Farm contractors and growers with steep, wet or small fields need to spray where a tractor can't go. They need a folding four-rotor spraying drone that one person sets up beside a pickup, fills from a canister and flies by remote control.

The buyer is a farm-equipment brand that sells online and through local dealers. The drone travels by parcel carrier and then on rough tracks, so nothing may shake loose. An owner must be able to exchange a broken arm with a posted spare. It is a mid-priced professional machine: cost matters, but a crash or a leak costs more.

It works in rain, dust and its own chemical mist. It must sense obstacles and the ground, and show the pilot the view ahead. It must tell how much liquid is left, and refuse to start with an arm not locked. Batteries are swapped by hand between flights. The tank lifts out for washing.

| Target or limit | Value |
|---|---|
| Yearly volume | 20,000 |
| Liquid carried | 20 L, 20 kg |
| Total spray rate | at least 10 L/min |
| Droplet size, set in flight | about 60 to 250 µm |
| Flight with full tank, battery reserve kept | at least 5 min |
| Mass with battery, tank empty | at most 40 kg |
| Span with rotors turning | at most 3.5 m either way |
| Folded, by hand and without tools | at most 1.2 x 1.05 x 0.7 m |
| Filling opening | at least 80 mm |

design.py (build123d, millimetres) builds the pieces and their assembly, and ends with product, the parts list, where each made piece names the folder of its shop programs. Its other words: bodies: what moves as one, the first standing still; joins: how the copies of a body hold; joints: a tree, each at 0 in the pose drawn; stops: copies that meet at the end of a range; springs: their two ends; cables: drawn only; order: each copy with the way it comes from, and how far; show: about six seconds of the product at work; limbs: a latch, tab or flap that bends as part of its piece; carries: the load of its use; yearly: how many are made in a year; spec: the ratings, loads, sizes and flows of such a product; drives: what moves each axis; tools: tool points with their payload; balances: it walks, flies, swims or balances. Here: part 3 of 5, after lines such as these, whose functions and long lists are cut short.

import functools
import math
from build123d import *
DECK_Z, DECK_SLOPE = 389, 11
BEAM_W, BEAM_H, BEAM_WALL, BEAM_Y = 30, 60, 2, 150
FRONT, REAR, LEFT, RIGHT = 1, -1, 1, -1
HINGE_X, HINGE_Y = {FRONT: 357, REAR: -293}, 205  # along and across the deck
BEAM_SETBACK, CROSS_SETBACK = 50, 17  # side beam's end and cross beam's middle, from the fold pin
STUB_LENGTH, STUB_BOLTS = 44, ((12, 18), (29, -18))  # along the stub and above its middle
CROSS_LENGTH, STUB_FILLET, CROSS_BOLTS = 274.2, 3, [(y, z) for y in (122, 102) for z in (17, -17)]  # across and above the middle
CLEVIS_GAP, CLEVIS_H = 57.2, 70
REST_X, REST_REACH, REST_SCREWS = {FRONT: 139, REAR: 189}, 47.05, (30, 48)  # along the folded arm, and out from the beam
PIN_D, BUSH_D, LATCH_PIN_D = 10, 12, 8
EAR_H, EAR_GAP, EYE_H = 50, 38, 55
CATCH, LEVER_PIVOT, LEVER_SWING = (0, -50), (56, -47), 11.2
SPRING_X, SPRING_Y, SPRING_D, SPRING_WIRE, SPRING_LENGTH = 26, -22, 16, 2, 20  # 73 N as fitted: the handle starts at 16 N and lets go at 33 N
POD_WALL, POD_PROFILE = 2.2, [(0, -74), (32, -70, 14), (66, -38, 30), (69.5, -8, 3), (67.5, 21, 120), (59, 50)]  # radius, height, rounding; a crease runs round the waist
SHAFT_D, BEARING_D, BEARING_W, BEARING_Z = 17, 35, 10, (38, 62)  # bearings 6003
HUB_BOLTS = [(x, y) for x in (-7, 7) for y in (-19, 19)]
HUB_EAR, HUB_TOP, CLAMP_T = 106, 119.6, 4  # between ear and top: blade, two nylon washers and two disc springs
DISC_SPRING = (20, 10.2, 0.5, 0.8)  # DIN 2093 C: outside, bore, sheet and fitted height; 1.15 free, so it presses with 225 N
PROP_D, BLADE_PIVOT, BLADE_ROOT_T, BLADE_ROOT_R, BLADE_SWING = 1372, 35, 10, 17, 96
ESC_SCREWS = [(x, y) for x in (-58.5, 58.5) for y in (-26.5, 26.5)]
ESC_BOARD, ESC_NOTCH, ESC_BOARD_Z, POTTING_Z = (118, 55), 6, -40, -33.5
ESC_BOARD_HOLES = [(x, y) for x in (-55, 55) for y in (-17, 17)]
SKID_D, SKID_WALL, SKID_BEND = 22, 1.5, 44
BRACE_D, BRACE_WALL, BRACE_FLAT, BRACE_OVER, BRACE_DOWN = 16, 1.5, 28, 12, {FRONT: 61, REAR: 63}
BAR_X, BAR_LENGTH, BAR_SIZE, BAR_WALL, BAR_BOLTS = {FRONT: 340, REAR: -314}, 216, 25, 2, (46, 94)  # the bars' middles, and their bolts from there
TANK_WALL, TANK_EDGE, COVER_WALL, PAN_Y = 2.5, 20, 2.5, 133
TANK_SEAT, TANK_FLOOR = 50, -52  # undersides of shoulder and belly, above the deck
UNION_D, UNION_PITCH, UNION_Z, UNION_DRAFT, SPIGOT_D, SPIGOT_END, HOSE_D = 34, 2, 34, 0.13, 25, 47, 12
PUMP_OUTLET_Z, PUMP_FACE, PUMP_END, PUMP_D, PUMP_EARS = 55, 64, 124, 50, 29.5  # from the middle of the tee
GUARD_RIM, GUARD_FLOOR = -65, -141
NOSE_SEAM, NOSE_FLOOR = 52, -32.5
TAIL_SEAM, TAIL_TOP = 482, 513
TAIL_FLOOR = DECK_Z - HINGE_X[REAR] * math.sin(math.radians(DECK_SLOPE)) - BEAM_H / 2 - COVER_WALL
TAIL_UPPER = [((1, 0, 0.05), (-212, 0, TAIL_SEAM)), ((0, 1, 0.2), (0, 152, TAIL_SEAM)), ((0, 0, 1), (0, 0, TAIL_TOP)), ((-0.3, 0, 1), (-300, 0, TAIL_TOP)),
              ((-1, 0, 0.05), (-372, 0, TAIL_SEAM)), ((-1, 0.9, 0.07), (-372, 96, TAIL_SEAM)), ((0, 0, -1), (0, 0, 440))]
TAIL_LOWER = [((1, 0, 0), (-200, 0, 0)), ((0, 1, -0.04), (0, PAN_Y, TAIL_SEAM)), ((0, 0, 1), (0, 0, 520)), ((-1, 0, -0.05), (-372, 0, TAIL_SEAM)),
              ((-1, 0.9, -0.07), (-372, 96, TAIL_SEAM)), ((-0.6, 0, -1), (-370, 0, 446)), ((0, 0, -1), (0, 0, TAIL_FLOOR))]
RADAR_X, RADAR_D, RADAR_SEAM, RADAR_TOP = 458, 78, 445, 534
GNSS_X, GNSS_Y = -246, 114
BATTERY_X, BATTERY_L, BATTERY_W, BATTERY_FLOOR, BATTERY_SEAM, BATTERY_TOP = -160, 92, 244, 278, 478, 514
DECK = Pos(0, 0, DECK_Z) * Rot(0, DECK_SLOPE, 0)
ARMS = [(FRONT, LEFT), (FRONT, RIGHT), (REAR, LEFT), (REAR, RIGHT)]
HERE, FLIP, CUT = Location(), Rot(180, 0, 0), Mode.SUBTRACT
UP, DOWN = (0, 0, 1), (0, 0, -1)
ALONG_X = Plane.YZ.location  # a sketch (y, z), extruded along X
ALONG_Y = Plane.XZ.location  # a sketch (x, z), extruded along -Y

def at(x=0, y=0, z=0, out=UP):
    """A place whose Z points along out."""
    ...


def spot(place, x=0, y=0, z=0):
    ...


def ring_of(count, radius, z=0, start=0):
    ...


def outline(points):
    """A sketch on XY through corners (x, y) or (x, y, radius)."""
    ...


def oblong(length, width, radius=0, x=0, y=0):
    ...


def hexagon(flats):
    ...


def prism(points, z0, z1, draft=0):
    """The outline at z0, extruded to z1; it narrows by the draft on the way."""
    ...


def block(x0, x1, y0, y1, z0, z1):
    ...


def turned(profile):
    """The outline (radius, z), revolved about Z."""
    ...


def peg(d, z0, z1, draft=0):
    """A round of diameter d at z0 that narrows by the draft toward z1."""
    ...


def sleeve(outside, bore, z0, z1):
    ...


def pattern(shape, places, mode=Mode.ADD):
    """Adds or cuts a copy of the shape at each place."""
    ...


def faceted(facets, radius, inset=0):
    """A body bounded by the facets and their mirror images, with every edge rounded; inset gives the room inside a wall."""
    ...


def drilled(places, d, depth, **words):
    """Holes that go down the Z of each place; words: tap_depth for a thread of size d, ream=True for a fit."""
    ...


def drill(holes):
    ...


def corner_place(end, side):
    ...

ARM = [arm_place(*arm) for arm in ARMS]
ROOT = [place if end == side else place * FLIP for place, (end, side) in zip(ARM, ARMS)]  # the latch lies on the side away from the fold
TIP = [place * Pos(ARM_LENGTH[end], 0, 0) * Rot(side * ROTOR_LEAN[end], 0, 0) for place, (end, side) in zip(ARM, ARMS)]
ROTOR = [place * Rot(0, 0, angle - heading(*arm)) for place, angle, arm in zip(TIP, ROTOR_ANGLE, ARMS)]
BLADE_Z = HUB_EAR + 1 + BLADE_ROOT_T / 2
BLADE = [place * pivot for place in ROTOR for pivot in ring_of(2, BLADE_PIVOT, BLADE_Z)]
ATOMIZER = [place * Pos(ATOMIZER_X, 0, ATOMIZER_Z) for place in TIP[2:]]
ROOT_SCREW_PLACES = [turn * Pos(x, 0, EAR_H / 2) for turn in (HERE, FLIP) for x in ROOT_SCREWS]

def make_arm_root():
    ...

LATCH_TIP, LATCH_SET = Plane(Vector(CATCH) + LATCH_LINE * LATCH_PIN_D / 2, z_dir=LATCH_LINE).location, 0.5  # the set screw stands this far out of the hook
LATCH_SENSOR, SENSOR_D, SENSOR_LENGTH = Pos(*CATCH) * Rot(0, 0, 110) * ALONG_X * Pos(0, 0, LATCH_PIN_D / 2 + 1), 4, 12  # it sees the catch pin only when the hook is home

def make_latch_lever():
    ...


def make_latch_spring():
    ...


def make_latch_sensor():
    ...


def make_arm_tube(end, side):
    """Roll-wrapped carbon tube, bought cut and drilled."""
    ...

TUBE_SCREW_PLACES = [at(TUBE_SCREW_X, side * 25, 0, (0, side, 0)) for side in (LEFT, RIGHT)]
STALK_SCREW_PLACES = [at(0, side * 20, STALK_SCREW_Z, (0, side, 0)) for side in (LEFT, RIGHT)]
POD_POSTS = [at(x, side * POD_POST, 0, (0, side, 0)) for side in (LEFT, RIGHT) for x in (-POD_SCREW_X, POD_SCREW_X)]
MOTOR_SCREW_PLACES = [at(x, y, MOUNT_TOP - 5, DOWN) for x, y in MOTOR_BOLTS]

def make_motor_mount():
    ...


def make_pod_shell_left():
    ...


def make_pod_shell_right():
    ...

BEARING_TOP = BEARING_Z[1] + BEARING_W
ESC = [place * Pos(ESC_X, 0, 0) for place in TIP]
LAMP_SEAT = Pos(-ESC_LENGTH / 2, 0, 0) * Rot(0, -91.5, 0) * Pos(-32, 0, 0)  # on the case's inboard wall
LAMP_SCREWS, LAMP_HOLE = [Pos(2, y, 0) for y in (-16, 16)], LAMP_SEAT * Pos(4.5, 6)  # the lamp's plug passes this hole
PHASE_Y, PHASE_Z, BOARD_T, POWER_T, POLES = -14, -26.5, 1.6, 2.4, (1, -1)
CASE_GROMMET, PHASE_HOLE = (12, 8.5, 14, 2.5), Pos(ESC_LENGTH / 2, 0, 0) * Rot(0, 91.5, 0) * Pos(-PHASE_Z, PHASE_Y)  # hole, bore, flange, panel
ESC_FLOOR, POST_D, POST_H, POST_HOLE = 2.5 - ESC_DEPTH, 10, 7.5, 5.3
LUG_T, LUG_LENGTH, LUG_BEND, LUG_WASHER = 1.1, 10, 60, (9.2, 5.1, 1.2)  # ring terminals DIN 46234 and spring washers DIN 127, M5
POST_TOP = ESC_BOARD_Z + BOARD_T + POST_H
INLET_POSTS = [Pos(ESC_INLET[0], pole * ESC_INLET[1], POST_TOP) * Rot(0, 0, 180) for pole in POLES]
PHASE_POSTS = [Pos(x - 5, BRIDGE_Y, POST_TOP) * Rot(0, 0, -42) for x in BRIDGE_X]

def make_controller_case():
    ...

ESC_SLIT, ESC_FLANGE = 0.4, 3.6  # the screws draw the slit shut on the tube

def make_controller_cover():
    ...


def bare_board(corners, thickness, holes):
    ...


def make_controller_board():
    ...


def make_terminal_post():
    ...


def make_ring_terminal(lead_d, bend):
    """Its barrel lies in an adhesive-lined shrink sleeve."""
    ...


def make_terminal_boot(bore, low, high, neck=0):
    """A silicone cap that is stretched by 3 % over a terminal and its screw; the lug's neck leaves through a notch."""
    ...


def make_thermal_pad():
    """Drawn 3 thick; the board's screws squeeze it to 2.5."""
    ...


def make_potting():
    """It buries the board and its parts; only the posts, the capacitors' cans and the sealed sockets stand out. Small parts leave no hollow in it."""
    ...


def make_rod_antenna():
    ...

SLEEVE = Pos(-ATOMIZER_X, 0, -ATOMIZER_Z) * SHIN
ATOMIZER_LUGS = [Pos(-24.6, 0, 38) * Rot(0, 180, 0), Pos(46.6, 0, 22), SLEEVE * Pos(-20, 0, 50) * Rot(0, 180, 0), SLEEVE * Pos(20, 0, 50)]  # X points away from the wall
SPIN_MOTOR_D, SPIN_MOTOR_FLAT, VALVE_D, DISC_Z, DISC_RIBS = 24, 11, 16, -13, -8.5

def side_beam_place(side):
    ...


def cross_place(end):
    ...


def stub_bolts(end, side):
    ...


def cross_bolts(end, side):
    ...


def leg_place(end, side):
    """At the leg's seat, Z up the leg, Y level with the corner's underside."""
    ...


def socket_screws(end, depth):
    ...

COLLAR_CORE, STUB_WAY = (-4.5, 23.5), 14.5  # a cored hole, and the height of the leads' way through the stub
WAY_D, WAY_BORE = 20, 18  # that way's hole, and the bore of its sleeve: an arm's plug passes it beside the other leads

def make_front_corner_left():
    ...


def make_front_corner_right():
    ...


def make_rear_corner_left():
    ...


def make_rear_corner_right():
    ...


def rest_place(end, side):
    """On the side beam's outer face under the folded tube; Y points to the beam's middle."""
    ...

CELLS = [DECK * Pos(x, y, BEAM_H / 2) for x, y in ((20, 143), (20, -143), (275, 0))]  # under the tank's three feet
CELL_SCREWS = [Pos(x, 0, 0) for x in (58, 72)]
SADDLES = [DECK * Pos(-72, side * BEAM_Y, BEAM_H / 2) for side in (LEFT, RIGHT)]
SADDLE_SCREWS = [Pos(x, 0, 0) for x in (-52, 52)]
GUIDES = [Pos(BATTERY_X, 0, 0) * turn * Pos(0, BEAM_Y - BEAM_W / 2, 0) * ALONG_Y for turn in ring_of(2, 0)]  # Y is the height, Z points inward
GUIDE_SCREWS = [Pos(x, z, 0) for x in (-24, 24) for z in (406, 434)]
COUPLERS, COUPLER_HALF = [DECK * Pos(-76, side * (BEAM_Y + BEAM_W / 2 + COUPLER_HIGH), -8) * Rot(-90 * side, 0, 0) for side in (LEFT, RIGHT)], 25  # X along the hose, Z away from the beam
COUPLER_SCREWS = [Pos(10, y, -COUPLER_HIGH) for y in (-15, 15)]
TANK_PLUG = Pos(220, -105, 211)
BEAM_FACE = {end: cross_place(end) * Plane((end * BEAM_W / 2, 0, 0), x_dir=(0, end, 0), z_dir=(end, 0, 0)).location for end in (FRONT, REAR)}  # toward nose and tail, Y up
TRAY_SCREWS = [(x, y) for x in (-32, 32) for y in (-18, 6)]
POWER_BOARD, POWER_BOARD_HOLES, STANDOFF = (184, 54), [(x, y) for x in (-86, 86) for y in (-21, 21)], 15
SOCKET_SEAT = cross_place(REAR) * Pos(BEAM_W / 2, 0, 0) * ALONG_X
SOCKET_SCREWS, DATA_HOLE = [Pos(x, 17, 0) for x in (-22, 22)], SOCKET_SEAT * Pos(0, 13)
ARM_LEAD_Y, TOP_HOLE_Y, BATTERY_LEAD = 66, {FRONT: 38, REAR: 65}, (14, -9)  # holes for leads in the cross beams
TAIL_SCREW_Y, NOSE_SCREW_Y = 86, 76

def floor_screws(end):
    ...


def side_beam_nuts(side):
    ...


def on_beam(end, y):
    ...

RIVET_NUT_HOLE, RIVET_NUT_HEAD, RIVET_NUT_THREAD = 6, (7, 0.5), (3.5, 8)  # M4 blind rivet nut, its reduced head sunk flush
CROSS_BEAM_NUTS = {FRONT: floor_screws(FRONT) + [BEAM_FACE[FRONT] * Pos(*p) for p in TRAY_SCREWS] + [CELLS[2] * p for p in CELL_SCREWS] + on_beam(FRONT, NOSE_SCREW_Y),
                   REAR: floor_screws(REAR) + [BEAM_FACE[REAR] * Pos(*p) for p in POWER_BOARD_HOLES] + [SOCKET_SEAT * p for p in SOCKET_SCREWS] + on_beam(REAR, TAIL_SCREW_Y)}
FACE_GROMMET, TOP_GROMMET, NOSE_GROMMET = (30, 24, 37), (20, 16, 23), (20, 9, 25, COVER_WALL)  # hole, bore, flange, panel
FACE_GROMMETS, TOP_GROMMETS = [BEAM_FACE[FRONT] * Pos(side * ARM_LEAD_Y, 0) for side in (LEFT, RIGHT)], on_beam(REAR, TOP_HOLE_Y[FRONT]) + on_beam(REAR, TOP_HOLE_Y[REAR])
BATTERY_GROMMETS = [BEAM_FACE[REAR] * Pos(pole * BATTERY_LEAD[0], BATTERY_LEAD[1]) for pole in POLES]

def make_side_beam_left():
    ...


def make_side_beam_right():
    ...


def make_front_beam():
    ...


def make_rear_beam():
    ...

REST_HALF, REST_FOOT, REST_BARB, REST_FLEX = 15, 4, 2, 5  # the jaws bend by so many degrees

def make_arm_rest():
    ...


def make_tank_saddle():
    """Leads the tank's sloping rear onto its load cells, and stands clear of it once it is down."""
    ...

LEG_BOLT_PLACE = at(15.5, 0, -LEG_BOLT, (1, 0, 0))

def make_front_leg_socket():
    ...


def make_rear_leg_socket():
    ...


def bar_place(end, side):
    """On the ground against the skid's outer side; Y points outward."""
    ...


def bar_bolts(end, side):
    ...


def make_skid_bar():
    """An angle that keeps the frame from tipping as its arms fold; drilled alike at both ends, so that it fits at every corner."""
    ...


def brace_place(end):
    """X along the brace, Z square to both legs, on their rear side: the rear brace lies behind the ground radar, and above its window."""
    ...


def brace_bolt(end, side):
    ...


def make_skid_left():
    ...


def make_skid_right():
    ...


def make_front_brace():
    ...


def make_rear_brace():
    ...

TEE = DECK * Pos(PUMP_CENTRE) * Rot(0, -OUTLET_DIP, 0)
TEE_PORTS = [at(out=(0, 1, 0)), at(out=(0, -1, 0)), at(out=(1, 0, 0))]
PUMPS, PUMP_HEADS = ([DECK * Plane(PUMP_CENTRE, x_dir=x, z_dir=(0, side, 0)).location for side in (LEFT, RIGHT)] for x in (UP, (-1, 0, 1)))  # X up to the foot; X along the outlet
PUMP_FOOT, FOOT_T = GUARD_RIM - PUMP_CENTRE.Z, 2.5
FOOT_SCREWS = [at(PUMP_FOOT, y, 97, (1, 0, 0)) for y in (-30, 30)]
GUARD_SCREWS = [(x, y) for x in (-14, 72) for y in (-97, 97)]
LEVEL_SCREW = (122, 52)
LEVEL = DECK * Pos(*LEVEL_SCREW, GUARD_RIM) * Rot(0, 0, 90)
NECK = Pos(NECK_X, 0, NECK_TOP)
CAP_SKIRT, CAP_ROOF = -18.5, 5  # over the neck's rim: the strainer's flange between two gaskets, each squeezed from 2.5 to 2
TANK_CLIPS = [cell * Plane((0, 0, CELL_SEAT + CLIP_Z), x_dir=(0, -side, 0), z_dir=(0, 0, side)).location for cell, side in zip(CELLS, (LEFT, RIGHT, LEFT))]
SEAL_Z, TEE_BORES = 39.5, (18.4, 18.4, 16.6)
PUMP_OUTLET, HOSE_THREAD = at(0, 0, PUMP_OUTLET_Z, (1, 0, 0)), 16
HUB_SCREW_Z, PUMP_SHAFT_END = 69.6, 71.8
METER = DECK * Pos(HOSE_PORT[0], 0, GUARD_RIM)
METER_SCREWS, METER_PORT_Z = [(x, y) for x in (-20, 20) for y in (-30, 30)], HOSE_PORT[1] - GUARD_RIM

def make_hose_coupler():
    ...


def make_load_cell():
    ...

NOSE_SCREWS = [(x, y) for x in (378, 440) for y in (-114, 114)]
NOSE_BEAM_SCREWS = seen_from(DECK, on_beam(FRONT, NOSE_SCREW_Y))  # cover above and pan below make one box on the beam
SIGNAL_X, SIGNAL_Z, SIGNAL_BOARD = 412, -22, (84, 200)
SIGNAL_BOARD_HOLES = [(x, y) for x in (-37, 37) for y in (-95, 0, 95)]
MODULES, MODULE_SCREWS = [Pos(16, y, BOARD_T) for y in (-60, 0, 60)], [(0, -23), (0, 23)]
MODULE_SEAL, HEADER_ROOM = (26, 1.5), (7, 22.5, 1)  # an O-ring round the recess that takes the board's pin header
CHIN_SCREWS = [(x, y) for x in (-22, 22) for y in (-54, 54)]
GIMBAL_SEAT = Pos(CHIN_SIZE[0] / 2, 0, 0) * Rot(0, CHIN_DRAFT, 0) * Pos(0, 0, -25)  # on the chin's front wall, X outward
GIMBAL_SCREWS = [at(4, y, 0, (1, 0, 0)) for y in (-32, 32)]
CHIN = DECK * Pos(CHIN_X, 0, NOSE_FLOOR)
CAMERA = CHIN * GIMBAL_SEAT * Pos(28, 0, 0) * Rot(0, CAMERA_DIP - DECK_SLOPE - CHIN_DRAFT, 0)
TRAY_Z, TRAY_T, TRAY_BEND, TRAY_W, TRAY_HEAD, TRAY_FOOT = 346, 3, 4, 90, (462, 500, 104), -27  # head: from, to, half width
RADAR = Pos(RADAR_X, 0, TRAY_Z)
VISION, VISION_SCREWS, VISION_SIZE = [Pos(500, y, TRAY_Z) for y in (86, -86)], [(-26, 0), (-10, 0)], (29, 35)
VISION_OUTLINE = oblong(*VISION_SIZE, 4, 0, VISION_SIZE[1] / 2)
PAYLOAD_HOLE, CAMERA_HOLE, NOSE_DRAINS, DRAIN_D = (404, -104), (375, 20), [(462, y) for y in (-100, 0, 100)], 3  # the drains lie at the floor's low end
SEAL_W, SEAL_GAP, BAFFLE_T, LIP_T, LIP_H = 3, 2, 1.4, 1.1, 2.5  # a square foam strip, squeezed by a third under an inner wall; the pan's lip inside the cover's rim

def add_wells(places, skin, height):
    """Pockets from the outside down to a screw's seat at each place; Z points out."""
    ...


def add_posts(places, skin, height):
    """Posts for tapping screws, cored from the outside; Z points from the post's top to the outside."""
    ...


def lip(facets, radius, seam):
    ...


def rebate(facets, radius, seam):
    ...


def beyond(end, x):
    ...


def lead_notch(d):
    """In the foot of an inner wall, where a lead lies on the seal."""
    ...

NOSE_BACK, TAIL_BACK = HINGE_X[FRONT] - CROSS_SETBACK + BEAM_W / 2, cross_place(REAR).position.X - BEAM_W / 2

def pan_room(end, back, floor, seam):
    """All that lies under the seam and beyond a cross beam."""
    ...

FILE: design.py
TRAY_KNEE_Y = (TRAY_Z - BEAM_FACE[FRONT].position.Z) / math.cos(math.radians(DECK_SLOPE))  # up the beam's face to the shelf's top
TRAY_KNEE_X = spot(BEAM_FACE[FRONT], 0, TRAY_KNEE_Y).X
TRAY_SHELF = [(TRAY_HEAD[0], -TRAY_W / 2, 8), (TRAY_HEAD[0], -TRAY_HEAD[2], 5), (TRAY_HEAD[1], -TRAY_HEAD[2], 8), (TRAY_HEAD[1], TRAY_HEAD[2], 8), (TRAY_HEAD[0], TRAY_HEAD[2], 5), (TRAY_HEAD[0], TRAY_W / 2, 8)]
TRAY_HOLES = drilled([RADAR * p for p in ring_of(3, 22)] + [v * Pos(*p) for v in VISION for p in VISION_SCREWS], 4.5, TRAY_T) + drilled([RADAR], 16, TRAY_T)


def make_nose_tray():
    face = BEAM_FACE[FRONT]
    heel, toe = spot(face, 0, TRAY_FOOT), spot(face, 0, TRAY_FOOT, TRAY_T)
    inner = TRAY_KNEE_X + TRAY_T * math.tan(math.radians(90 - DECK_SLOPE) / 2)
    side = [(heel.X, heel.Z), (toe.X, toe.Z), (inner, TRAY_Z - TRAY_T, TRAY_BEND), (520, TRAY_Z - TRAY_T), (520, TRAY_Z), (TRAY_KNEE_X, TRAY_Z, TRAY_BEND + TRAY_T)]
    with BuildPart() as tray:
        add(ALONG_Y * prism(side, -120, 120))
        add(prism([(300, -TRAY_W / 2), *TRAY_SHELF, (300, TRAY_W / 2)], 250, 400), mode=Mode.INTERSECT)
        drill(TRAY_HOLES + drilled([face * Pos(*p, TRAY_T) for p in TRAY_SCREWS], 4.5, TRAY_T))
    return tray.part


def make_radar_foot():
    r, h = RADAR_D / 2, RADAR_SEAM - TRAY_Z
    with BuildPart() as foot:
        add(turned([(8, 0), (r - 1.5, 0, 3), (r, h), (r - 1.2, h), (r - 1.25, h - 2.5), (r - 2.6, h - 2.5), (r - 4, COVER_WALL, 1), (8, COVER_WALL)]))
        drill(drilled(ring_of(3, 22, COVER_WALL), 4.5, COVER_WALL))
    return foot.part


def make_radome():
    r, h = RADAR_D / 2, RADAR_TOP - RADAR_SEAM
    with BuildPart() as radome:
        add(turned([(0, h), (r - 1.2, h, 7), (r, 0), (r - 1.3, 0), (r - 1.35, -2.4), (r - 2.5, -2.4), (r - 3.7, h - COVER_WALL, 4.5), (0, h - COVER_WALL)]))
    return radome.part


def make_nose_radar():
    with BuildPart() as radar:
        add([turned([(0, 0), (30, 0), (30, 80), (20, 84), (20, 100), (0, 100)]), prism(oblong(16, 60, 3), 100, 174)])
        drill(drilled([place * FLIP for place in ring_of(3, 22)], 4, 9))
    return radar.part


def make_vision_unit():
    with BuildPart() as unit:
        add([ALONG_X * prism(VISION_OUTLINE, -8, 21), block(-32, -8, -10, 10, 0, 22)])
        pattern(peg(12, 21, 19, 20), [Pos(0, 0, z) * ALONG_X for z in (9.5, 25.5)], CUT)  # spotlight, and the camera above it
        drill(drilled([at(*p, 0, DOWN) for p in VISION_SCREWS], 4, 9))
    return unit.part


def make_vision_seal():
    """A foam frame round the unit; the edges of cover and pan squeeze it by a third."""
    y, top = VISION_SIZE[0] / 2 + 6, VISION_SIZE[1] + 5.6
    with BuildPart() as seal:
        add(ALONG_X * prism([(-y, -5, 4), (y, -5, 4), (y, top, 7), (-y, top, 7)], 8, 17))
        add(ALONG_X * prism(VISION_OUTLINE, 8, 17), mode=CUT)
    return seal.part


def make_signal_board():
    return bare_board(oblong(*SIGNAL_BOARD), BOARD_T, {3.2: SIGNAL_BOARD_HOLES + MODULE_HOLES})


MODULE_HOLES = [(m.position.X + x, m.position.Y + y) for m in MODULES for x, y in MODULE_SCREWS]


def make_module():
    with BuildPart() as module:
        add(prism(oblong(32, 54, 4), 0, 16))
        add([block(-14, 14, y - 1, y + 1, 16, 21) for y in range(-20, 21, 5)])
        add([prism(oblong(*HEADER_ROOM), 0, 9.5), sleeve(MODULE_SEAL[0] + 3.6, MODULE_SEAL[0] - 0.4, 0, 1.15)], mode=CUT)
        drill(drilled([at(*p, 0, DOWN) for p in MODULE_SCREWS], 3, 8))
    return module.part


# ======== Tail

TAIL_BEAM_SCREWS, TAIL_BEAM_TOP = on_beam(REAR, TAIL_SCREW_Y), TAIL_FLOOR + COVER_WALL + BEAM_H
TAIL_SCREWS = [Pos(-348, y, TAIL_SEAM) for y in (-70, 70)]
RADAR_LEAD_X, TAIL_DRAINS = -293.5, [(-308, y) for y in (-105, 105)]
GNSS = [Pos(GNSS_X, side * GNSS_Y, TAIL_TOP) for side in (LEFT, RIGHT)]


@functools.cache
def tail_body(wall=0):
    """With a bay in front, down which the battery's plug passes."""
    return faceted(TAIL_UPPER, 10, wall) - prism(oblong(60 + 2 * wall, 84 + 2 * wall, 6 + wall, -209), 520, 430, 2)


def tail_hoop(width):
    """A line of that width on the rear beam: along its front edge, and back to both sides of the pan."""
    x, y = TAIL_BACK + BEAM_W - SEAL_W / 2, PAN_Y - COVER_WALL / 2
    half = [(x + width / 2, y + width / 2), (TAIL_BACK, y + width / 2), (TAIL_BACK, y - width / 2), (x - width / 2, y - width / 2)]
    return half + [(x, -y) for x, y in half[::-1]]


def make_tail_cover():
    """Under its eaves an inner wall stands on the pan's rim and on the beam's seal, and shuts the bay."""
    with BuildPart() as cover:
        add(tail_body())
        add(tail_body(COVER_WALL), mode=CUT)
        split(bisect_by=Plane.XY.offset(TAIL_SEAM))
        add(prism(tail_hoop(BAFFLE_T), TAIL_BEAM_TOP + SEAL_GAP, TAIL_TOP, -0.55) & tail_body(1))
        add([prism(oblong(70, COVER_WALL, 0, TAIL_BACK - 34, side * (PAN_Y - COVER_WALL / 2)), TAIL_SEAM, TAIL_TOP, -0.55) & tail_body(1) for side in (LEFT, RIGHT)])
        add(rebate(TAIL_LOWER, 10, TAIL_SEAM) & beyond(REAR, TAIL_BACK - 0.5), mode=CUT)
        add_wells(TAIL_BEAM_SCREWS + TAIL_SCREWS, tail_body(1), 40)
        drill(drilled(GNSS, 10.5, COVER_WALL))
        pattern(lead_notch(2.5), [Pos(TAIL_BACK + BEAM_W, side * GNSS_Y, TAIL_BEAM_TOP) for side in (LEFT, RIGHT)], CUT)
    return cover.part


def make_tail_seal():
    with BuildPart() as seal:
        add(prism(tail_hoop(SEAL_W), TAIL_BEAM_TOP, TAIL_BEAM_TOP + SEAL_W))
    return seal.part


def make_tail_pan():
    floor = TAIL_FLOOR + COVER_WALL
    with BuildPart() as pan:
        add(faceted(TAIL_LOWER, 10))
        add(faceted(TAIL_LOWER, 10, COVER_WALL), mode=CUT)
        add(pan_room(REAR, TAIL_BACK, TAIL_FLOOR, TAIL_SEAM), mode=Mode.INTERSECT)
        add(prism(oblong(36, 200, 5, TAIL_BACK + 10), TAIL_FLOOR, floor))  # tongue under the rear beam
        add(lip(TAIL_LOWER, 10, TAIL_SEAM) & beyond(REAR, TAIL_BACK - 1))
        add_posts([place * FLIP for place in TAIL_SCREWS], faceted(TAIL_LOWER, 10, 1), 60)
        drill(drilled([p * Pos(0, 0, COVER_WALL) for p in floor_screws(REAR)], 4.5, COVER_WALL) + drilled([Pos(RADAR_LEAD_X, 0, floor)], 14, COVER_WALL))
        drill(drilled([Pos(*p, floor) for p in TAIL_DRAINS], DRAIN_D, COVER_WALL))
    return pan.part


def make_gnss_antenna():
    with BuildPart() as antenna:
        add(turned([(0, -10), (5, -10), (5, 0), (21, 0), (20, 8), (17, 12), (14, 38, 9), (0, 38)]))
    return antenna.part


def make_ground_radar():
    with BuildPart() as radar:
        add([prism(oblong(22, 132, 6), 0, -3.5), prism(oblong(60, 100, 12, 13), 0, -68, 3), prism(oblong(26, 24, 6, -21), 0, -8)])
        drill(drilled([Pos(0, y, 0) for y in (-58, 58)], 4.5, 4))
    return radar.part


ARM_SOCKETS = [Pos(-side * TOP_HOLE_Y[end], -4, POWER_T) for end, side in ARMS]
POLE_X, SOCKET_MOUTH, SOCKET_H, PLUG_LENGTH, PLUG_PIN = 6, 18, 13, 22, {1: 7, -1: 6}  # the plus pin doesn't enter the minus bore
ARM_WAYS = {pole: at(pole * POLE_X, SOCKET_MOUTH, SOCKET_H / 2, (0, 1, 0)) for pole in POLES}
ARM_TERMINALS = [(socket.position.X + pole * POLE_X, socket.position.Y) for socket in ARM_SOCKETS for pole in POLES]
MAIN_TERMINALS = [(-pole * BATTERY_LEAD[0], BATTERY_LEAD[1]) for pole in POLES]
MAIN_HOLE, MAIN_FLANGE, MAIN_FACES, MAIN_WASHER = 13.2, 17, (-0.8, POWER_T + 2), (14.8, 8.1, 2)  # the bush stands proud on both sides, so that no laminate is clamped
MAIN_FERRULE = (13, 22, 8, 11)  # across flats, length, thread and its depth


def make_power_board():
    return bare_board(oblong(*POWER_BOARD), POWER_T, {4.3: POWER_BOARD_HOLES, 4.4: ARM_TERMINALS, MAIN_HOLE: MAIN_TERMINALS})


def make_arm_socket():
    with BuildPart() as socket:
        add(prism(oblong(4 * POLE_X, SOCKET_MOUTH + 6, 1, 0, SOCKET_MOUTH / 2 - 3), 0, SOCKET_H))
        for pole, mouth in ARM_WAYS.items():
            r = PLUG_PIN[pole] / 2
            add(Pos(pole * POLE_X, 0) * peg(4.3, 0, -POWER_T))
            add(mouth * turned([(0, 0), (r + 0.4, 0), (r, -0.8), (r, -15), (0, -15)]), mode=CUT)
    return socket.part


def make_arm_plug(pin):
    """One pole each, so that it passes the frame's narrowest way."""
    with BuildPart() as plug:
        add(turned([(0, -14), (pin / 2, -14, 1), (pin / 2, 0), (5.4, 0), (5.4, PLUG_LENGTH - 6), (4, PLUG_LENGTH), (0, PLUG_LENGTH)]))
    return plug.part


def make_main_bush():
    with BuildPart() as bush:
        add([sleeve(MAIN_HOLE - 0.1, 8.4, *MAIN_FACES), sleeve(MAIN_FLANGE, 8.4, POWER_T, MAIN_FACES[1])])
    return bush.part


def make_end_terminal(flats, length, size, depth):
    """Soldered on a lead's end and sleeved; a screw draws it on the board's bush."""
    with BuildPart() as terminal:
        add(prism(hexagon(flats), 0, -length))
        drill(drilled([HERE], size, depth))
    return terminal.part


# ======== Battery: 14 pouch cells, 52.2 V, 13 Ah; about its middle, with heights from the floor

BATTERY = Pos(BATTERY_X, 0, 0)
BATTERY_DRAFT, LEDGE_Y, LEDGE_Z = 0.6, 131.8, BATTERY_SEAM - 4
LID_SCREWS = [(x, y) for x in (-36, 36) for y in (-126, 126)]
PLUG_SEAT = Pos(-BATTERY_L / 2, 0, BATTERY_SEAM) * Rot(0, -90 - BATTERY_DRAFT, 0) * Pos(-13, 0, 0)  # on the case's rear wall
PLUG_SCREWS, PLUG_POLE, PLUG_BLADES = [PLUG_SEAT * Pos(0, y) for y in (-32, 32)], 15, range(-24, 25, 6)  # three blades for each pole, and three for the pack's data
CASE_HOLES = drilled(PLUG_SCREWS, 3.2, 5) + drilled([PLUG_SEAT * Pos(0, pole * PLUG_POLE) for pole in POLES], 14, 5) + drilled([PLUG_SEAT], 10, 5)
CELL, CELL_PITCH = (80, 15, 160), 16  # with its foam pad
PLUG_X, PLUG_Z = -221, 452


def case_rib(top, foot):
    """It runs down the whole wall, and stands so far out of the rim at its top and at its foot."""
    ends = ((BATTERY_SEAM, 4.8, -1, top), (BATTERY_FLOOR, 1.2, -3, foot))
    return Solid.make_loft([Pos(0, 0, z) * outline([(-w / 2, y0), (w / 2, y0), (w / 2, y1), (-w / 2, y1)]).outer_wire() for z, w, y0, y1 in ends], ruled=True)

@functools.cache
def battery_case_moulding():
    with BuildPart() as case:
        add(prism(oblong(BATTERY_L, BATTERY_W, 8), BATTERY_SEAM, BATTERY_FLOOR, BATTERY_DRAFT))
        for side in (LEFT, RIGHT):
            add(prism(oblong(84, 16, 4, 0, side * (LEDGE_Y - 10.3)), BATTERY_SEAM, LEDGE_Z, 1))
        pattern(case_rib(6.5, 4.4), on(ring_of(2, 0), [Pos(x, BATTERY_W / 2) for x in (-10, 10)]))  # runners between the guide's rails
        pattern(case_rib(2, 0), on(ring_of(2, 0), [Pos(x, BATTERY_W / 2) for x in (-28, 28)]) + on(ring_of(2, 0, start=90), [Pos(x, BATTERY_L / 2) for x in (-100, -75, -50, 50, 75, 100)]))
        pattern(peg(7, LEDGE_Z, LEDGE_Z - 4, 1), [Pos(*p) for p in LID_SCREWS])
        add([prism(oblong(3, 220, 1, x), BATTERY_FLOOR, BATTERY_FLOOR - 8, 1.5) for x in (-38, 38)])  # feet
        add(prism(oblong(BATTERY_L - 5, BATTERY_W - 5, 5.5), BATTERY_SEAM, BATTERY_FLOOR + 3, BATTERY_DRAFT), mode=CUT)
        drill(drilled([Pos(*p, BATTERY_SEAM) for p in LID_SCREWS], 2.3, 8))
    return case.part


def make_battery_case():
    with BuildPart() as case:
        add(battery_case_moulding())
        drill(CASE_HOLES)
    return case.part


HANDLE_Y, HANDLE_TOP, BUTTON = 62, 545, (22, 92)


def make_battery_lid():
    with BuildPart() as lid:
        add(prism(oblong(BATTERY_L, BATTERY_W, 12), BATTERY_SEAM, BATTERY_TOP, 4))
        fillet(lid.edges().group_by(Axis.Z)[-1], 8)
        add(prism(oblong(BATTERY_L + 1, 2 * LEDGE_Y, 6), BATTERY_SEAM, BATTERY_SEAM + 3, 1))
        room = prism(oblong(BATTERY_L - 6, BATTERY_W - 6, 9), BATTERY_SEAM, BATTERY_TOP - 3, 4)
        add(room.fillet(5, room.edges().group_by(Axis.Z)[-1]), mode=CUT)
        drill(drilled([Pos(*p, BATTERY_SEAM + 3) for p in LID_SCREWS], 3.2, 3) + drilled([Pos(0, y, BATTERY_TOP) for y in (-HANDLE_Y, HANDLE_Y)], 5.5, 3) + drilled([Pos(*BUTTON, BATTERY_TOP)], 10.5, 3))
    return lid.part


def make_battery_handle():
    h = HANDLE_TOP - BATTERY_TOP
    with BuildPart() as handle:
        add(ALONG_X * prism([(-72, 0), (-52, 0), (-50, h - 9, 8), (50, h - 9, 8), (52, 0), (72, 0), (66, h, 14), (-66, h, 14)], -11, 11))
        drill(drilled([at(0, y, 0, DOWN) for y in (-HANDLE_Y, HANDLE_Y)], 5, 11))
    return handle.part


def make_battery_button():
    with BuildPart() as button:
        add(turned([(0, -14), (5, -14), (5, 0), (8, 0), (7.5, 2), (5, 2), (5, 3), (0, 3)]))
    return button.part


def make_cell_stack():
    """Fourteen cells, taped, with their tabs welded to the management board on top."""
    with BuildPart() as stack:
        add([prism(oblong(*CELL[:2], 3, 0, (k - 6.5) * CELL_PITCH), 0, CELL[2]) for k in range(14)])
        add([block(-30, 30, -108, 108, 0, CELL[2] + 6), block(-38, 38, -112, 112, CELL[2] + 6, CELL[2] + 8), block(-20, 30, -70, 70, CELL[2] + 8, CELL[2] + 32)])
    return stack.part


def make_battery_plug():
    x = PLUG_X - BATTERY_X
    with BuildPart() as plug:
        add([PLUG_SEAT * prism(oblong(22, 74, 4), 0, 3), block(x - 11, -BATTERY_L / 2 - 1, -28, 28, PLUG_Z + 0.5, 475)])
        add([block(x - 7, x + 7, y - 1, y + 1, PLUG_Z - 16, PLUG_Z + 1) for y in PLUG_BLADES])  # blades
        drill(drilled([place * Pos(0, 0, 3) for place in PLUG_SCREWS], 3.2, 3))
    return plug.part


def make_battery_socket():
    back = SOCKET_SEAT.position.X
    with BuildPart() as socket:
        add([block(back, PLUG_X + 11, -31, 31, 422, PLUG_Z), block(back, back + 4, -31, 31, PLUG_Z, 469)])
        add([block(PLUG_X - 7.3, PLUG_X + 7.3, y - 1.02, y + 1.02, PLUG_Z - 18, PLUG_Z) for y in PLUG_BLADES], mode=CUT)
        drill(drilled([SOCKET_SEAT * place * Pos(0, 0, 4) for place in SOCKET_SCREWS], 4.5, 4))
    return socket.part


def make_battery_guide():
    """Two rails carry the battery's ledge; the finger between them snaps over its lid, and lets go at a pull on the handle."""
    catch, reach = BATTERY_SEAM + 2.8, BEAM_Y - BEAM_W / 2 - LEDGE_Y + 2
    half = [(31, 396, 4), (31, 446, 4), (20, LEDGE_Z), (10, LEDGE_Z), (10, 450, 0.9), (8, 450, 0.9), (8, 502, 3)]
    with BuildPart() as guide:
        add(prism(half + [(-p[0], *p[1:]) for p in half[::-1]], 0, 3))
        add([prism(oblong(3.4, LEDGE_Z - 398, 0.6, x, (LEDGE_Z + 398) / 2), 3, 12, 0.6) for x in (-14.3, 14.3)])
        add(ALONG_X * prism([(catch, 3), (catch + 2, reach), (catch + 3, reach), (catch + 12, 3)], -7, 7))
        drill(drilled([place * Pos(0, 0, 3) for place in GUIDE_SCREWS], 4.5, 3))
    return guide.part


# ======== Standard parts

def shank(d, length):
    return [(d / 2, 0), (d / 2, 0.12 * d - length), (0.38 * d, -length), (0, -length)]


def headed(profile, key, top):
    with BuildPart() as screw:
        add(turned(profile))
        add(prism(hexagon(key), top, top - 0.6 * key), mode=CUT)
    return screw.part


def make_cap_screw(d, length):
    head, key = {3: (5.5, 2.5), 4: (7, 3), 5: (8.5, 4), 6: (10, 5)}[d]
    return headed([(0, d), (head / 2 - 0.1 * d, d), (head / 2, 0.9 * d), (head / 2, 0), *shank(d, length)], key, d)


def make_button_screw(d, length):
    head, key = {3: (5.7, 2), 4: (7.6, 2.5), 5: (9.5, 3), 6: (10.5, 4), 8: (14, 5)}[d]
    return headed([(0, 0.55 * d), (0.42 * d, 0.55 * d), (0.45 * head, 0.22 * d), (head / 2, 0.08 * d), (head / 2, 0), *shank(d, length)], key, 0.55 * d)


def make_terminal_screw(d, length, washer):
    """A button screw with a captive spring washer (outside, bore, height), drawn pressed flat on z = 0."""
    button = make_button_screw(d, length)
    with BuildPart() as screw:
        add([Pos(0, 0, washer[2]) * button, peg(washer[0], 0, washer[2])])
    return screw.part


def make_set_screw(d, length):
    return headed([(0, 0), *shank(d, length)], d / 2, 0)


def make_shoulder_screw(d, length, thread, thread_length):
    """ISO 7379, with the head's underside at z = 0."""
    head, high, key = {8: (13, 5.5, 4), 10: (16, 7, 5)}[d]
    tip = [(r, z - length) for r, z in shank(thread, thread_length)]
    return headed([(0, high), (head / 2 - 0.6, high), (head / 2, high - 0.6), (head / 2, 0), (d / 2 - 0.015, 0), (d / 2 - 0.015, -length), *tip], key, high)


def make_tapping_screw(d, length):
    head, high = 1.9 * d, 0.83 * d
    with BuildPart() as screw:
        add(turned([(0, high), (0.33 * head, high), (head / 2, 0.58 * high), (head / 2, 0), (d / 2, 0), (d / 2, 0.8 * d - length), (0.1 * d, -length), (0, -length)]))
        pattern(block(-d / 2, d / 2, -0.3, 0.3, high / 2, high), (HERE, Rot(0, 0, 90)), CUT)
    return screw.part


def make_nut(d):
    """Nylon-insert nut ISO 10511."""
    flats, high, collar = {3: (5.5, 2.4, 3.9), 4: (7, 3.2, 5), 5: (8, 4.7, 6.2), 6: (10, 5.2, 7), 8: (13, 6.8, 9.2), 10: (16, 8.4, 11.4)}[d]
    with BuildPart() as nut:
        add([prism(hexagon(flats), 0, high), peg(0.9 * flats, 0, collar)])
        add(peg(d, 0, collar), mode=CUT)
    return nut.part


def make_flange_nut():
    """All-metal lock nut ISO 7044 M10; its flange bears on the bearing's inner ring."""
    with BuildPart() as nut:
        add([turned([(0, 0), (10.9, 0), (10.9, 1.5), (7.5, 3), (7.5, 11.4), (0, 11.4)]), prism(hexagon(16), 0, 9)])
        add(peg(10, 0, 11.4), mode=CUT)
    return nut.part


def make_panel_nut():
    """Thin nut ISO 4035 M10."""
    with BuildPart() as nut:
        add(prism(hexagon(16), 0, 5))
        add(peg(10, 0, 5), mode=CUT)
    return nut.part


def make_ring(outside, bore, height):
    with BuildPart() as ring:
        add(sleeve(outside, bore, 0, height))
    return ring.part


def make_disc_spring(outside, bore, sheet, height):
    """As fitted, with its inner edge on z = 0."""
    with BuildPart() as spring:
        add(turned([(bore / 2, 0), (outside / 2, height - sheet), (outside / 2, height), (bore / 2, sheet)]))
    return spring.part


def make_circlip(outside, bore, height):
    with BuildPart() as clip:
        add(sleeve(outside, bore, 0, height))
        add(block(0, outside, -2.5, 2.5, 0, height), mode=CUT)
    return clip.part


def make_o_ring(bore, cord):
    with BuildPart() as ring:
        Torus((bore + cord) / 2, cord / 2)
    return ring.part


def make_fold_bush():
    with BuildPart() as bush:
        add(turned([(PIN_D / 2 + 0.02, 1), (9, 1), (9, 0), (BUSH_D / 2, 0), (BUSH_D / 2, -5.2), (BUSH_D / 2 - 0.3, -6), (PIN_D / 2 + 0.02, -6)]))
    return bush.part


def make_rivet_nut():
    """As set, without the collar that its neck folds to."""
    r, sunk, (neck, end) = RIVET_NUT_HOLE / 2, RIVET_NUT_HEAD[1], RIVET_NUT_THREAD
    with BuildPart() as nut:
        add(turned([(2.35, 0), (3.45, 0), (3.45, -sunk), (r, -sunk), (r, 0.4 - end), (r - 0.4, -end), (2, -end), (2, -neck), (2.35, -neck)]))
    return nut.part


def make_grommet(hole, bore, flange, panel=BEAM_WALL):
    with BuildPart() as grommet:
        add(turned(oblong((flange - bore) / 2, panel + 4, 0.8, (flange + bore) / 4, -panel / 2)))
        add(sleeve(flange + 1, hole, -panel, 0), mode=CUT)
    return grommet.part


def make_standoff():
    with BuildPart() as standoff:
        add([prism(hexagon(7), 0, STANDOFF), peg(4, 0, -8)])
        add(peg(4, STANDOFF, STANDOFF - 8), mode=CUT)
    return standoff.part


# ======== Where each copy goes

def on(parents, places=(HERE,), z=0):
    """Each place on each parent, raised by z."""
    return [parent * place * Pos(0, 0, z) for parent in parents for place in places]


def behind(places, depth):
    """Facing the other way, depth under each place."""
    return [place * Pos(0, 0, -depth) * FLIP for place in places]


def points(spots):
    return [Pos(*p) for p in spots]


def upright(point):
    """That point of each arm root, with Z up."""
    return [arm * Pos(point[0], end * side * point[1]) for arm, (end, side) in zip(ARM, ARMS)]


def placed(piece, places):
    return [place * piece for place in places]


RESTS, LEGS = [rest_place(*arm) for arm in ARMS], [leg_place(*arm) for arm in ARMS]
PORTS, SIGNAL, POWER = on([TEE], TEE_PORTS), DECK * Pos(SIGNAL_X, 0, SIGNAL_Z), BEAM_FACE[REAR] * Pos(0, 0, STANDOFF)
PLACES = {
    # Centre frame and landing gear
    "Rear beam": [cross_place(REAR)],
    "Front beam": [cross_place(FRONT)],
    "Side beam left": [side_beam_place(LEFT)],
    "Side beam right": [side_beam_place(RIGHT)],
    "Side rivet nut": side_beam_nuts(LEFT) + side_beam_nuts(RIGHT),
    "Front rivet nut": CROSS_BEAM_NUTS[FRONT],
    "Rear rivet nut": CROSS_BEAM_NUTS[REAR],
    "Face grommet": FACE_GROMMETS,
    "Top grommet": TOP_GROMMETS,
    "Battery grommet": BATTERY_GROMMETS,
    "Front corner left": [corner_place(FRONT, LEFT)],
    "Front corner right": [corner_place(FRONT, RIGHT)],
    "Rear corner left": [corner_place(REAR, LEFT)],
    "Rear corner right": [corner_place(REAR, RIGHT)],
    "Lead sleeve": [DECK * at(HINGE_X[end] - end * (BEAM_SETBACK - 6), side * (CROSS_LENGTH / 2 + STUB_WAY), 0, (-end, 0, 0)) for end, side in ARMS],
    "Side bolt": [p for arm in ARMS for p in stub_bolts(*arm)],
    "Side nut": behind([p for arm in ARMS for p in stub_bolts(*arm)], BEAM_W),
    "Cross bolt": [p for arm in ARMS for p in cross_bolts(*arm)],
    "Cross nut": behind([p for arm in ARMS for p in cross_bolts(*arm)], BEAM_W),
    "Arm rest": RESTS,
    "Rest screw": on(RESTS, [Pos(0, y, REST_FOOT) for y in REST_SCREWS]),
    "Tank saddle": SADDLES,
    "Saddle screw": on(SADDLES, SADDLE_SCREWS, 3),
    "Load cell": CELLS,
    "Cell screw": on(CELLS, CELL_SCREWS, 12),
    "Battery guide": GUIDES,
    "Guide screw": on(GUIDES, GUIDE_SCREWS, 3),
    "Hose coupler": COUPLERS,
    "Coupler screw": on(COUPLERS, COUPLER_SCREWS, 3),
    "Skid left": [HERE],
    "Skid right": [HERE],
    "Skid bar": [bar_place(*arm) for arm in ARMS],
    "Bar bolt": [p for arm in ARMS for p in bar_bolts(*arm)],
    "Bar nut": behind([p for arm in ARMS for p in bar_bolts(*arm)], SKID_D + BAR_WALL),
    "Front leg socket": LEGS[:2],
    "Rear leg socket": LEGS[2:],
    "Socket screw": [leg * p for leg, (end, _) in zip(LEGS, ARMS) for p in socket_screws(end, 6)],
    "Leg bolt": on(LEGS, [LEG_BOLT_PLACE]),
    "Leg nut": behind(on(LEGS, [LEG_BOLT_PLACE]), 2 * LEG_BOLT_PLACE.position.X),
    "Front brace": [brace_place(FRONT)],
    "Rear brace": [brace_place(REAR)],
    "Brace bolt": [brace_bolt(*arm) for arm in ARMS],
    "Brace nut": behind([brace_bolt(*arm) for arm in ARMS], SKID_D + 2 * BRACE_WALL),
    # Arms
    "Fold pin": on(ARM, z=CLEVIS_H / 2),
    "Fold nut": behind(ARM, CLEVIS_H / 2),
    "Catch pin": on(upright(CATCH), z=CLEVIS_H / 2),
    "Catch nut": behind(upright(CATCH), CLEVIS_H / 2),
    "Arm root": ROOT,
    "Fold bush": on(ROOT, (HERE, FLIP), EYE_H / 2),
    "Lead roller": on(ARM, z=-EAR_GAP / 2),
    "Latch lever": ROOT,
    "Latch screw": on(ROOT, [LATCH_TIP], 6),
    "Latch sensor": on(ROOT, [LATCH_SENSOR]),
    "Latch spring": on(ROOT, [at(SPRING_X, SPRING_Y, 0, (0, -1, 0))]),
    "Lever pin": on(upright(LEVER_PIVOT), z=EAR_H / 2),
    "Lever nut": behind(upright(LEVER_PIVOT), EAR_H / 2),
    "Front arm tube": ARM[:2],
    "Rear arm tube left": ARM[2:3],
    "Rear arm tube right": ARM[3:],
    "Root screw": on(ARM, ROOT_SCREW_PLACES),
    "Motor mount": TIP,
    "Tube screw": on(TIP, TUBE_SCREW_PLACES),
    "Stalk screw": on(TIP, STALK_SCREW_PLACES),
    "Pod shell left": TIP,
    "Pod shell right": TIP,
    "Pod screw": on(TIP, POD_POSTS, POD_WALL),
    "Rod antenna": TIP[:2],
    # Speed controllers
    "Controller case": ESC,
    "Controller cover": ESC,
    "Case screw": on(ESC, points(ESC_SCREWS), ESC_FLANGE),
    "Thermal pad": ESC,
    "Controller board": on(ESC, z=ESC_BOARD_Z),
    "Controller screw": on(ESC, points(ESC_BOARD_HOLES), ESC_BOARD_Z + BOARD_T),
    "Terminal post": on(ESC, INLET_POSTS + PHASE_POSTS),
    "Potting": ESC,
    "Supply lug": on(ESC, INLET_POSTS),
    "Phase lug": on(ESC, PHASE_POSTS),
    "Terminal screw": on(ESC, INLET_POSTS + PHASE_POSTS, LUG_T),
    "Terminal boot": on(ESC, INLET_POSTS + PHASE_POSTS),
    "Case grommet": on(ESC, [PHASE_HOLE]),
    "Arm lamp": on(ESC, [LAMP_SEAT]),
    "Lamp screw": on(on(ESC, [LAMP_SEAT]), LAMP_SCREWS, 4),
    # Motors and propellers
    "Motor base": TIP,
    "Motor screw": on(TIP, MOTOR_SCREW_PLACES),
    "Stator": TIP,
    "Magnet ring": ROTOR,
    "Bearing outer": on(TIP, [Pos(0, 0, z) for z in BEARING_Z]),
    "Bearing inner": on(ROTOR, [Pos(0, 0, z) for z in BEARING_Z]),
    "Outer spacer": on(TIP, z=BEARING_Z[0] + BEARING_W),
    "Inner spacer": on(ROTOR, z=BEARING_Z[0] + BEARING_W),
    "Bearing circlip": on(TIP, z=BEARING_TOP),
    "Motor bell": ROTOR,
    "Motor shaft": ROTOR,
    "Shaft nut": behind(ROTOR, -BEARING_Z[0]),
    "Rotor hub": ROTOR,
    "Blade washer": on(BLADE, (HERE, FLIP), BLADE_ROOT_T / 2),
    "Blade CW": BLADE[:2] + BLADE[6:],
    "Blade CCW": BLADE[2:6],
    "Blade spring": on(on(BLADE, z=HUB_TOP - BLADE_Z - DISC_SPRING[3]), (HERE, FLIP)),
    "Blade clamp": on(ROTOR, z=HUB_TOP),
    "Hub screw": on(ROTOR, points(HUB_BOLTS), HUB_TOP + CLAMP_T),
    "Blade bolt": on(ROTOR, ring_of(2, BLADE_PIVOT), HUB_TOP + CLAMP_T),
    # Atomizers
    "Stalk": TIP[2:],
    "Atomizer shell left": ATOMIZER,
    "Atomizer shell right": ATOMIZER,
    "Atomizer screw": on(on(ATOMIZER, ATOMIZER_LUGS), [at(0, -3, 0, (0, -1, 0))]),
    "Atomizer motor": ATOMIZER,
    "Atomizer shaft": ATOMIZER,
    "Drip valve": ATOMIZER,
    "Hose clip": on(ATOMIZER, [SLEEVE], 83.5),
    "Lower disc": ATOMIZER,
    "Upper disc": ATOMIZER,
    "Disc nut": behind(ATOMIZER, -DISC_Z),
    # Tank and pumps
    "Tank": [HERE],
    "Tank cap": [NECK],
    "Vent valve": on([NECK], z=CAP_ROOF - 3),
    "Cap gasket": on([NECK], z=CAP_ROOF - 2.5),
    "Fill strainer": [NECK],
    "Neck gasket": on([NECK], z=-0.5),
    "Tank foot": on(CELLS, z=TANK_SEAT - BEAM_H / 2),
    "Tank clip": TANK_CLIPS,
    "Tank boss": on([DECK], points(GUARD_SCREWS + [LEVEL_SCREW]), TANK_FLOOR) + on(on(PUMPS, FOOT_SCREWS) + on([METER], points(METER_SCREWS)), z=TANK_FLOOR - GUARD_RIM),
    "Tank outlet": PORTS[2:],
    "Sump strainer": on(PORTS[2:], z=SPIGOT_END),
    "Level sensor": [LEVEL],
    "Sensor screw": behind([LEVEL], COVER_WALL),
    "Sump tee": [TEE],
    "Union collar": PORTS,
    "Collar circlip": on(PORTS, z=UNION_Z - 1.2),
    "Union seal": on(PORTS, z=SEAL_Z),
    "Pump head": PUMP_HEADS,
    "Pump seal": on(PUMPS, z=PUMP_FACE - 0.8),
    "Pump wall": PUMPS,
    "Pump spindle": PUMPS,
    "Thrust washer": PUMPS,
    "Impeller": PUMPS,
    "Impeller bush": PUMPS,
    "Impeller magnet": on(PUMPS, z=58),
    "Drive magnet": on(PUMPS, z=67.1),
    "Magnet hub": PUMPS,
    "Pump motor": PUMPS,
    "Pump shaft": PUMPS,
    "Magnet screw": behind(PUMPS, -HUB_SCREW_Z),
    "Pump housing": PUMPS,
    "Pump motor screw": on(PUMPS, ring_of(2, 12.5), PUMP_END),
    "Pump screw": on(PUMPS, ring_of(4, PUMP_EARS), PUMP_FACE + 5),
    "Pump foot screw": behind(on(PUMPS, FOOT_SCREWS), FOOT_T),
    "Hose nut": on(PUMP_HEADS, [PUMP_OUTLET]),
    "Pump guard": [DECK],
    "Guard screw": behind(on([DECK], points(GUARD_SCREWS), GUARD_RIM), COVER_WALL),
    "Flow meter": [METER],
    "Meter screw": behind(on([METER], points(METER_SCREWS)), COVER_WALL),
    "Tank plug": [TANK_PLUG],
    # Nose
    "Nose tray": [HERE],
    "Tray screw": on([BEAM_FACE[FRONT]], points(TRAY_SCREWS), TRAY_T),
    "Radar foot": [RADAR],
    "Radome": [Pos(RADAR_X, 0, RADAR_SEAM)],
    "Nose radar": on([RADAR], z=COVER_WALL),
    "Radar screw": behind(on([RADAR], ring_of(3, 22)), TRAY_T),
    "Vision unit": VISION,
    "Vision seal": VISION,
    "Vision screw": behind(on(VISION, points(VISION_SCREWS)), TRAY_T),
    "Nose pan": [DECK],
    "Nose grommet": [DECK * Pos(*PAYLOAD_HOLE, NOSE_FLOOR) * FLIP],
    "Nose pan screw": on(floor_screws(FRONT), z=COVER_WALL),
    "Signal board": [SIGNAL],
    "Signal screw": on([SIGNAL], points(SIGNAL_BOARD_HOLES), BOARD_T),
    "Spray module": on([SIGNAL], MODULES[:1]),
    "Avionics module": on([SIGNAL], MODULES[1:2]),
    "Radio module": on([SIGNAL], MODULES[2:]),
    "Module seal": on([SIGNAL], MODULES, 0.575),
    "Module screw": behind(on([SIGNAL], points(MODULE_HOLES)), 0),
    "Camera chin": [CHIN],
    "Chin screw": behind(on([CHIN], points(CHIN_SCREWS)), COVER_WALL),
    "Camera servo": [CHIN * GIMBAL_SEAT],
    "Pilot camera": [CAMERA],
    "Servo screw": on([CHIN * GIMBAL_SEAT], GIMBAL_SCREWS),
    "Servo nut": behind(on([CHIN * GIMBAL_SEAT], GIMBAL_SCREWS), 7),
    "Nose seal": [DECK],
    "Nose cover": [DECK],
    "Nose screw": on([DECK], points(NOSE_SCREWS), NOSE_SEAM + COVER_WALL),
    "Nose beam screw": on([DECK], NOSE_BEAM_SCREWS, COVER_WALL),
    "Radar collar": [DECK],
    # Tail
    "Standoff": on([BEAM_FACE[REAR]], points(POWER_BOARD_HOLES)),
    "Power board": [POWER],
    "Power screw": on([POWER], points(POWER_BOARD_HOLES), POWER_T),
    "Arm socket": on([POWER], ARM_SOCKETS),
    "Plus plug": on(on([POWER], ARM_SOCKETS), [ARM_WAYS[1]]),
    "Minus plug": on(on([POWER], ARM_SOCKETS), [ARM_WAYS[-1]]),
    "Main bush": on([POWER], points(MAIN_TERMINALS)),
    "Main terminal": on([POWER], points(MAIN_TERMINALS), MAIN_FACES[0]),
    "Main terminal screw": on([POWER], points(MAIN_TERMINALS), MAIN_FACES[1]),
    "Main boot": on([POWER], points(MAIN_TERMINALS), POWER_T),
    "Battery socket": [HERE],
    "Connector screw": on([SOCKET_SEAT], SOCKET_SCREWS, 4),
    "Tail pan": [HERE],
    "Tail pan screw": on(floor_screws(REAR)[:2], z=COVER_WALL),
    "Ground radar": on([cross_place(REAR)], z=-BEAM_H / 2 - COVER_WALL),
    "Ground radar screw": on(floor_screws(REAR)[2:], z=COVER_WALL + 3.5),
    "Tail seal": [HERE],
    "Tail cover": [HERE],
    "Tail screw": on(TAIL_SCREWS, z=COVER_WALL),
    "Tail beam screw": on(TAIL_BEAM_SCREWS, z=COVER_WALL),
    "Satellite antenna": GNSS,
    "Antenna nut": behind(GNSS, COVER_WALL),
    # Battery
    "Battery case": [BATTERY],
    "Cell stack": on([BATTERY], z=BATTERY_FLOOR + 3),
    "Battery plug": [BATTERY],
    "Plug screw": on([BATTERY], PLUG_SCREWS, 3),
    "Plug nut": behind(on([BATTERY], PLUG_SCREWS), COVER_WALL),
    "Battery lid": [BATTERY],
    "Lid screw": on([BATTERY], points(LID_SCREWS), BATTERY_SEAM + 3),
    "Battery handle": on([BATTERY], z=BATTERY_TOP),
    "Handle screw": behind([BATTERY * Pos(0, y, BATTERY_TOP) for y in (-HANDLE_Y, HANDLE_Y)], 3),
    "Battery button": [BATTERY * Pos(*BUTTON, BATTERY_TOP)],
    "Button nut": behind([BATTERY * Pos(*BUTTON, BATTERY_TOP)], 3),
}

if __name__ == "__main__":
    assembly = Compound(children=[
        *placed(make_rear_beam(), PLACES["Rear beam"]),  # Rear beam
        *placed(make_front_beam(), PLACES["Front beam"]),  # Front beam
        *placed(make_side_beam_left(), PLACES["Side beam left"]),  # Side beam left
        *placed(make_side_beam_right(), PLACES["Side beam right"]),  # Side beam right
        *placed(make_rivet_nut(), PLACES["Side rivet nut"]),  # Side rivet nut
        *placed(make_rivet_nut(), PLACES["Front rivet nut"]),  # Front rivet nut
        *placed(make_rivet_nut(), PLACES["Rear rivet nut"]),  # Rear rivet nut
        *placed(make_grommet(*FACE_GROMMET), PLACES["Face grommet"]),  # Face grommet
        *placed(make_grommet(*TOP_GROMMET), PLACES["Top grommet"]),  # Top grommet
        *placed(make_grommet(*TOP_GROMMET), PLACES["Battery grommet"]),  # Battery grommet
        *placed(make_front_corner_left(), PLACES["Front corner left"]),  # Front corner left
        *placed(make_front_corner_right(), PLACES["Front corner right"]),  # Front corner right
        *placed(make_rear_corner_left(), PLACES["Rear corner left"]),  # Rear corner left
        *placed(make_rear_corner_right(), PLACES["Rear corner right"]),  # Rear corner right
        *placed(make_ring(WAY_D, WAY_BORE, STUB_LENGTH + 7), PLACES["Lead sleeve"]),  # Lead sleeve
        *placed(make_button_screw(6, 40), PLACES["Side bolt"]),  # Side bolt
        *placed(make_nut(6), PLACES["Side nut"]),  # Side nut
        *placed(make_button_screw(6, 40), PLACES["Cross bolt"]),  # Cross bolt
        *placed(make_nut(6), PLACES["Cross nut"]),  # Cross nut
        *placed(make_arm_rest(), PLACES["Arm rest"]),  # Arm rest
        *placed(make_button_screw(4, 12), PLACES["Rest screw"]),  # Rest screw
        *placed(make_tank_saddle(), PLACES["Tank saddle"]),  # Tank saddle
        *placed(make_button_screw(4, 12), PLACES["Saddle screw"]),  # Saddle screw
        *placed(make_load_cell(), PLACES["Load cell"]),  # Load cell
        *placed(make_button_screw(4, 20), PLACES["Cell screw"]),  # Cell screw
        *placed(make_battery_guide(), PLACES["Battery guide"]),  # Battery guide
        *placed(make_button_screw(4, 12), PLACES["Guide screw"]),  # Guide screw
        *placed(make_hose_coupler(), PLACES["Hose coupler"]),  # Hose coupler
        *placed(make_button_screw(4, 12), PLACES["Coupler screw"]),  # Coupler screw
        *placed(make_skid_left(), PLACES["Skid left"]),  # Skid left
        *placed(make_skid_right(), PLACES["Skid right"]),  # Skid right
        *placed(make_skid_bar(), PLACES["Skid bar"]),  # Skid bar
        *placed(make_button_screw(5, 35), PLACES["Bar bolt"]),  # Bar bolt
        *placed(make_nut(5), PLACES["Bar nut"]),  # Bar nut
        *placed(make_front_leg_socket(), PLACES["Front leg socket"]),  # Front leg socket
        *placed(make_rear_leg_socket(), PLACES["Rear leg socket"]),  # Rear leg socket
        *placed(make_cap_screw(6, 12), PLACES["Socket screw"]),  # Socket screw
        *placed(make_button_screw(5, 40), PLACES["Leg bolt"]),  # Leg bolt
        *placed(make_nut(5), PLACES["Leg nut"]),  # Leg nut
        *placed(make_front_brace(), PLACES["Front brace"]),  # Front brace
        *placed(make_rear_brace(), PLACES["Rear brace"]),  # Rear brace
        *placed(make_button_screw(5, 35), PLACES["Brace bolt"]),  # Brace bolt
        *placed(make_nut(5), PLACES["Brace nut"]),  # Brace nut
        *placed(make_shoulder_screw(PIN_D, CLEVIS_H, 8, 13), PLACES["Fold pin"]),  # Fold pin
        *placed(make_nut(8), PLACES["Fold nut"]),  # Fold nut
        *placed(make_shoulder_screw(LATCH_PIN_D, CLEVIS_H, 6, 11), PLACES["Catch pin"]),  # Catch pin
        *placed(make_nut(6), PLACES["Catch nut"]),  # Catch nut
        *placed(make_arm_root(), PLACES["Arm root"]),  # Arm root
        *placed(make_fold_bush(), PLACES["Fold bush"]),  # Fold bush

        *placed(make_ring(15, PIN_D + 0.3, EAR_GAP), PLACES["Lead roller"]),  # Lead roller
        *placed(make_latch_lever(), PLACES["Latch lever"]),  # Latch lever
        *placed(make_set_screw(5, 6), PLACES["Latch screw"]),  # Latch screw
        *placed(make_latch_sensor(), PLACES["Latch sensor"]),  # Latch sensor
        *placed(make_latch_spring(), PLACES["Latch spring"]),  # Latch spring
        *placed(make_shoulder_screw(LATCH_PIN_D, EAR_H, 6, 11), PLACES["Lever pin"]),  # Lever pin
        *placed(make_nut(6), PLACES["Lever nut"]),  # Lever nut
        *placed(make_arm_tube(FRONT, LEFT), PLACES["Front arm tube"]),  # Front arm tube
        *placed(make_arm_tube(REAR, LEFT), PLACES["Rear arm tube left"]),  # Rear arm tube left
        *placed(make_arm_tube(REAR, RIGHT), PLACES["Rear arm tube right"]),  # Rear arm tube right
        *placed(make_button_screw(5, 8), PLACES["Root screw"]),  # Root screw
        *placed(make_motor_mount(), PLACES["Motor mount"]),  # Motor mount
        *placed(make_button_screw(5, 8), PLACES["Tube screw"]),  # Tube screw
        *placed(make_button_screw(5, 8), PLACES["Stalk screw"]),  # Stalk screw
        *placed(make_pod_shell_left(), PLACES["Pod shell left"]),  # Pod shell left
        *placed(make_pod_shell_right(), PLACES["Pod shell right"]),  # Pod shell right
        *placed(make_button_screw(4, 10), PLACES["Pod screw"]),  # Pod screw
        *placed(make_rod_antenna(), PLACES["Rod antenna"]),  # Rod antenna
        *placed(make_controller_case(), PLACES["Controller case"]),  # Controller case
        *placed(make_controller_cover(), PLACES["Controller cover"]),  # Controller cover
        *placed(make_cap_screw(4, 12), PLACES["Case screw"]),  # Case screw
        *placed(make_thermal_pad(), PLACES["Thermal pad"]),  # Thermal pad
        *placed(make_controller_board(), PLACES["Controller board"]),  # Controller board
        *placed(make_cap_screw(3, 6), PLACES["Controller screw"]),  # Controller screw
        *placed(make_terminal_post(), PLACES["Terminal post"]),  # Terminal post
        *placed(make_potting(), PLACES["Potting"]),  # Potting
        *placed(make_ring_terminal(6, LUG_BEND), PLACES["Supply lug"]),  # Supply lug
        *placed(make_ring_terminal(4, 0), PLACES["Phase lug"]),  # Phase lug
        *placed(make_terminal_screw(5, 8, LUG_WASHER), PLACES["Terminal screw"]),  # Terminal screw
        *placed(make_terminal_boot(POST_D, POTTING_Z - POST_TOP, 5.1, 7), PLACES["Terminal boot"]),  # Terminal boot
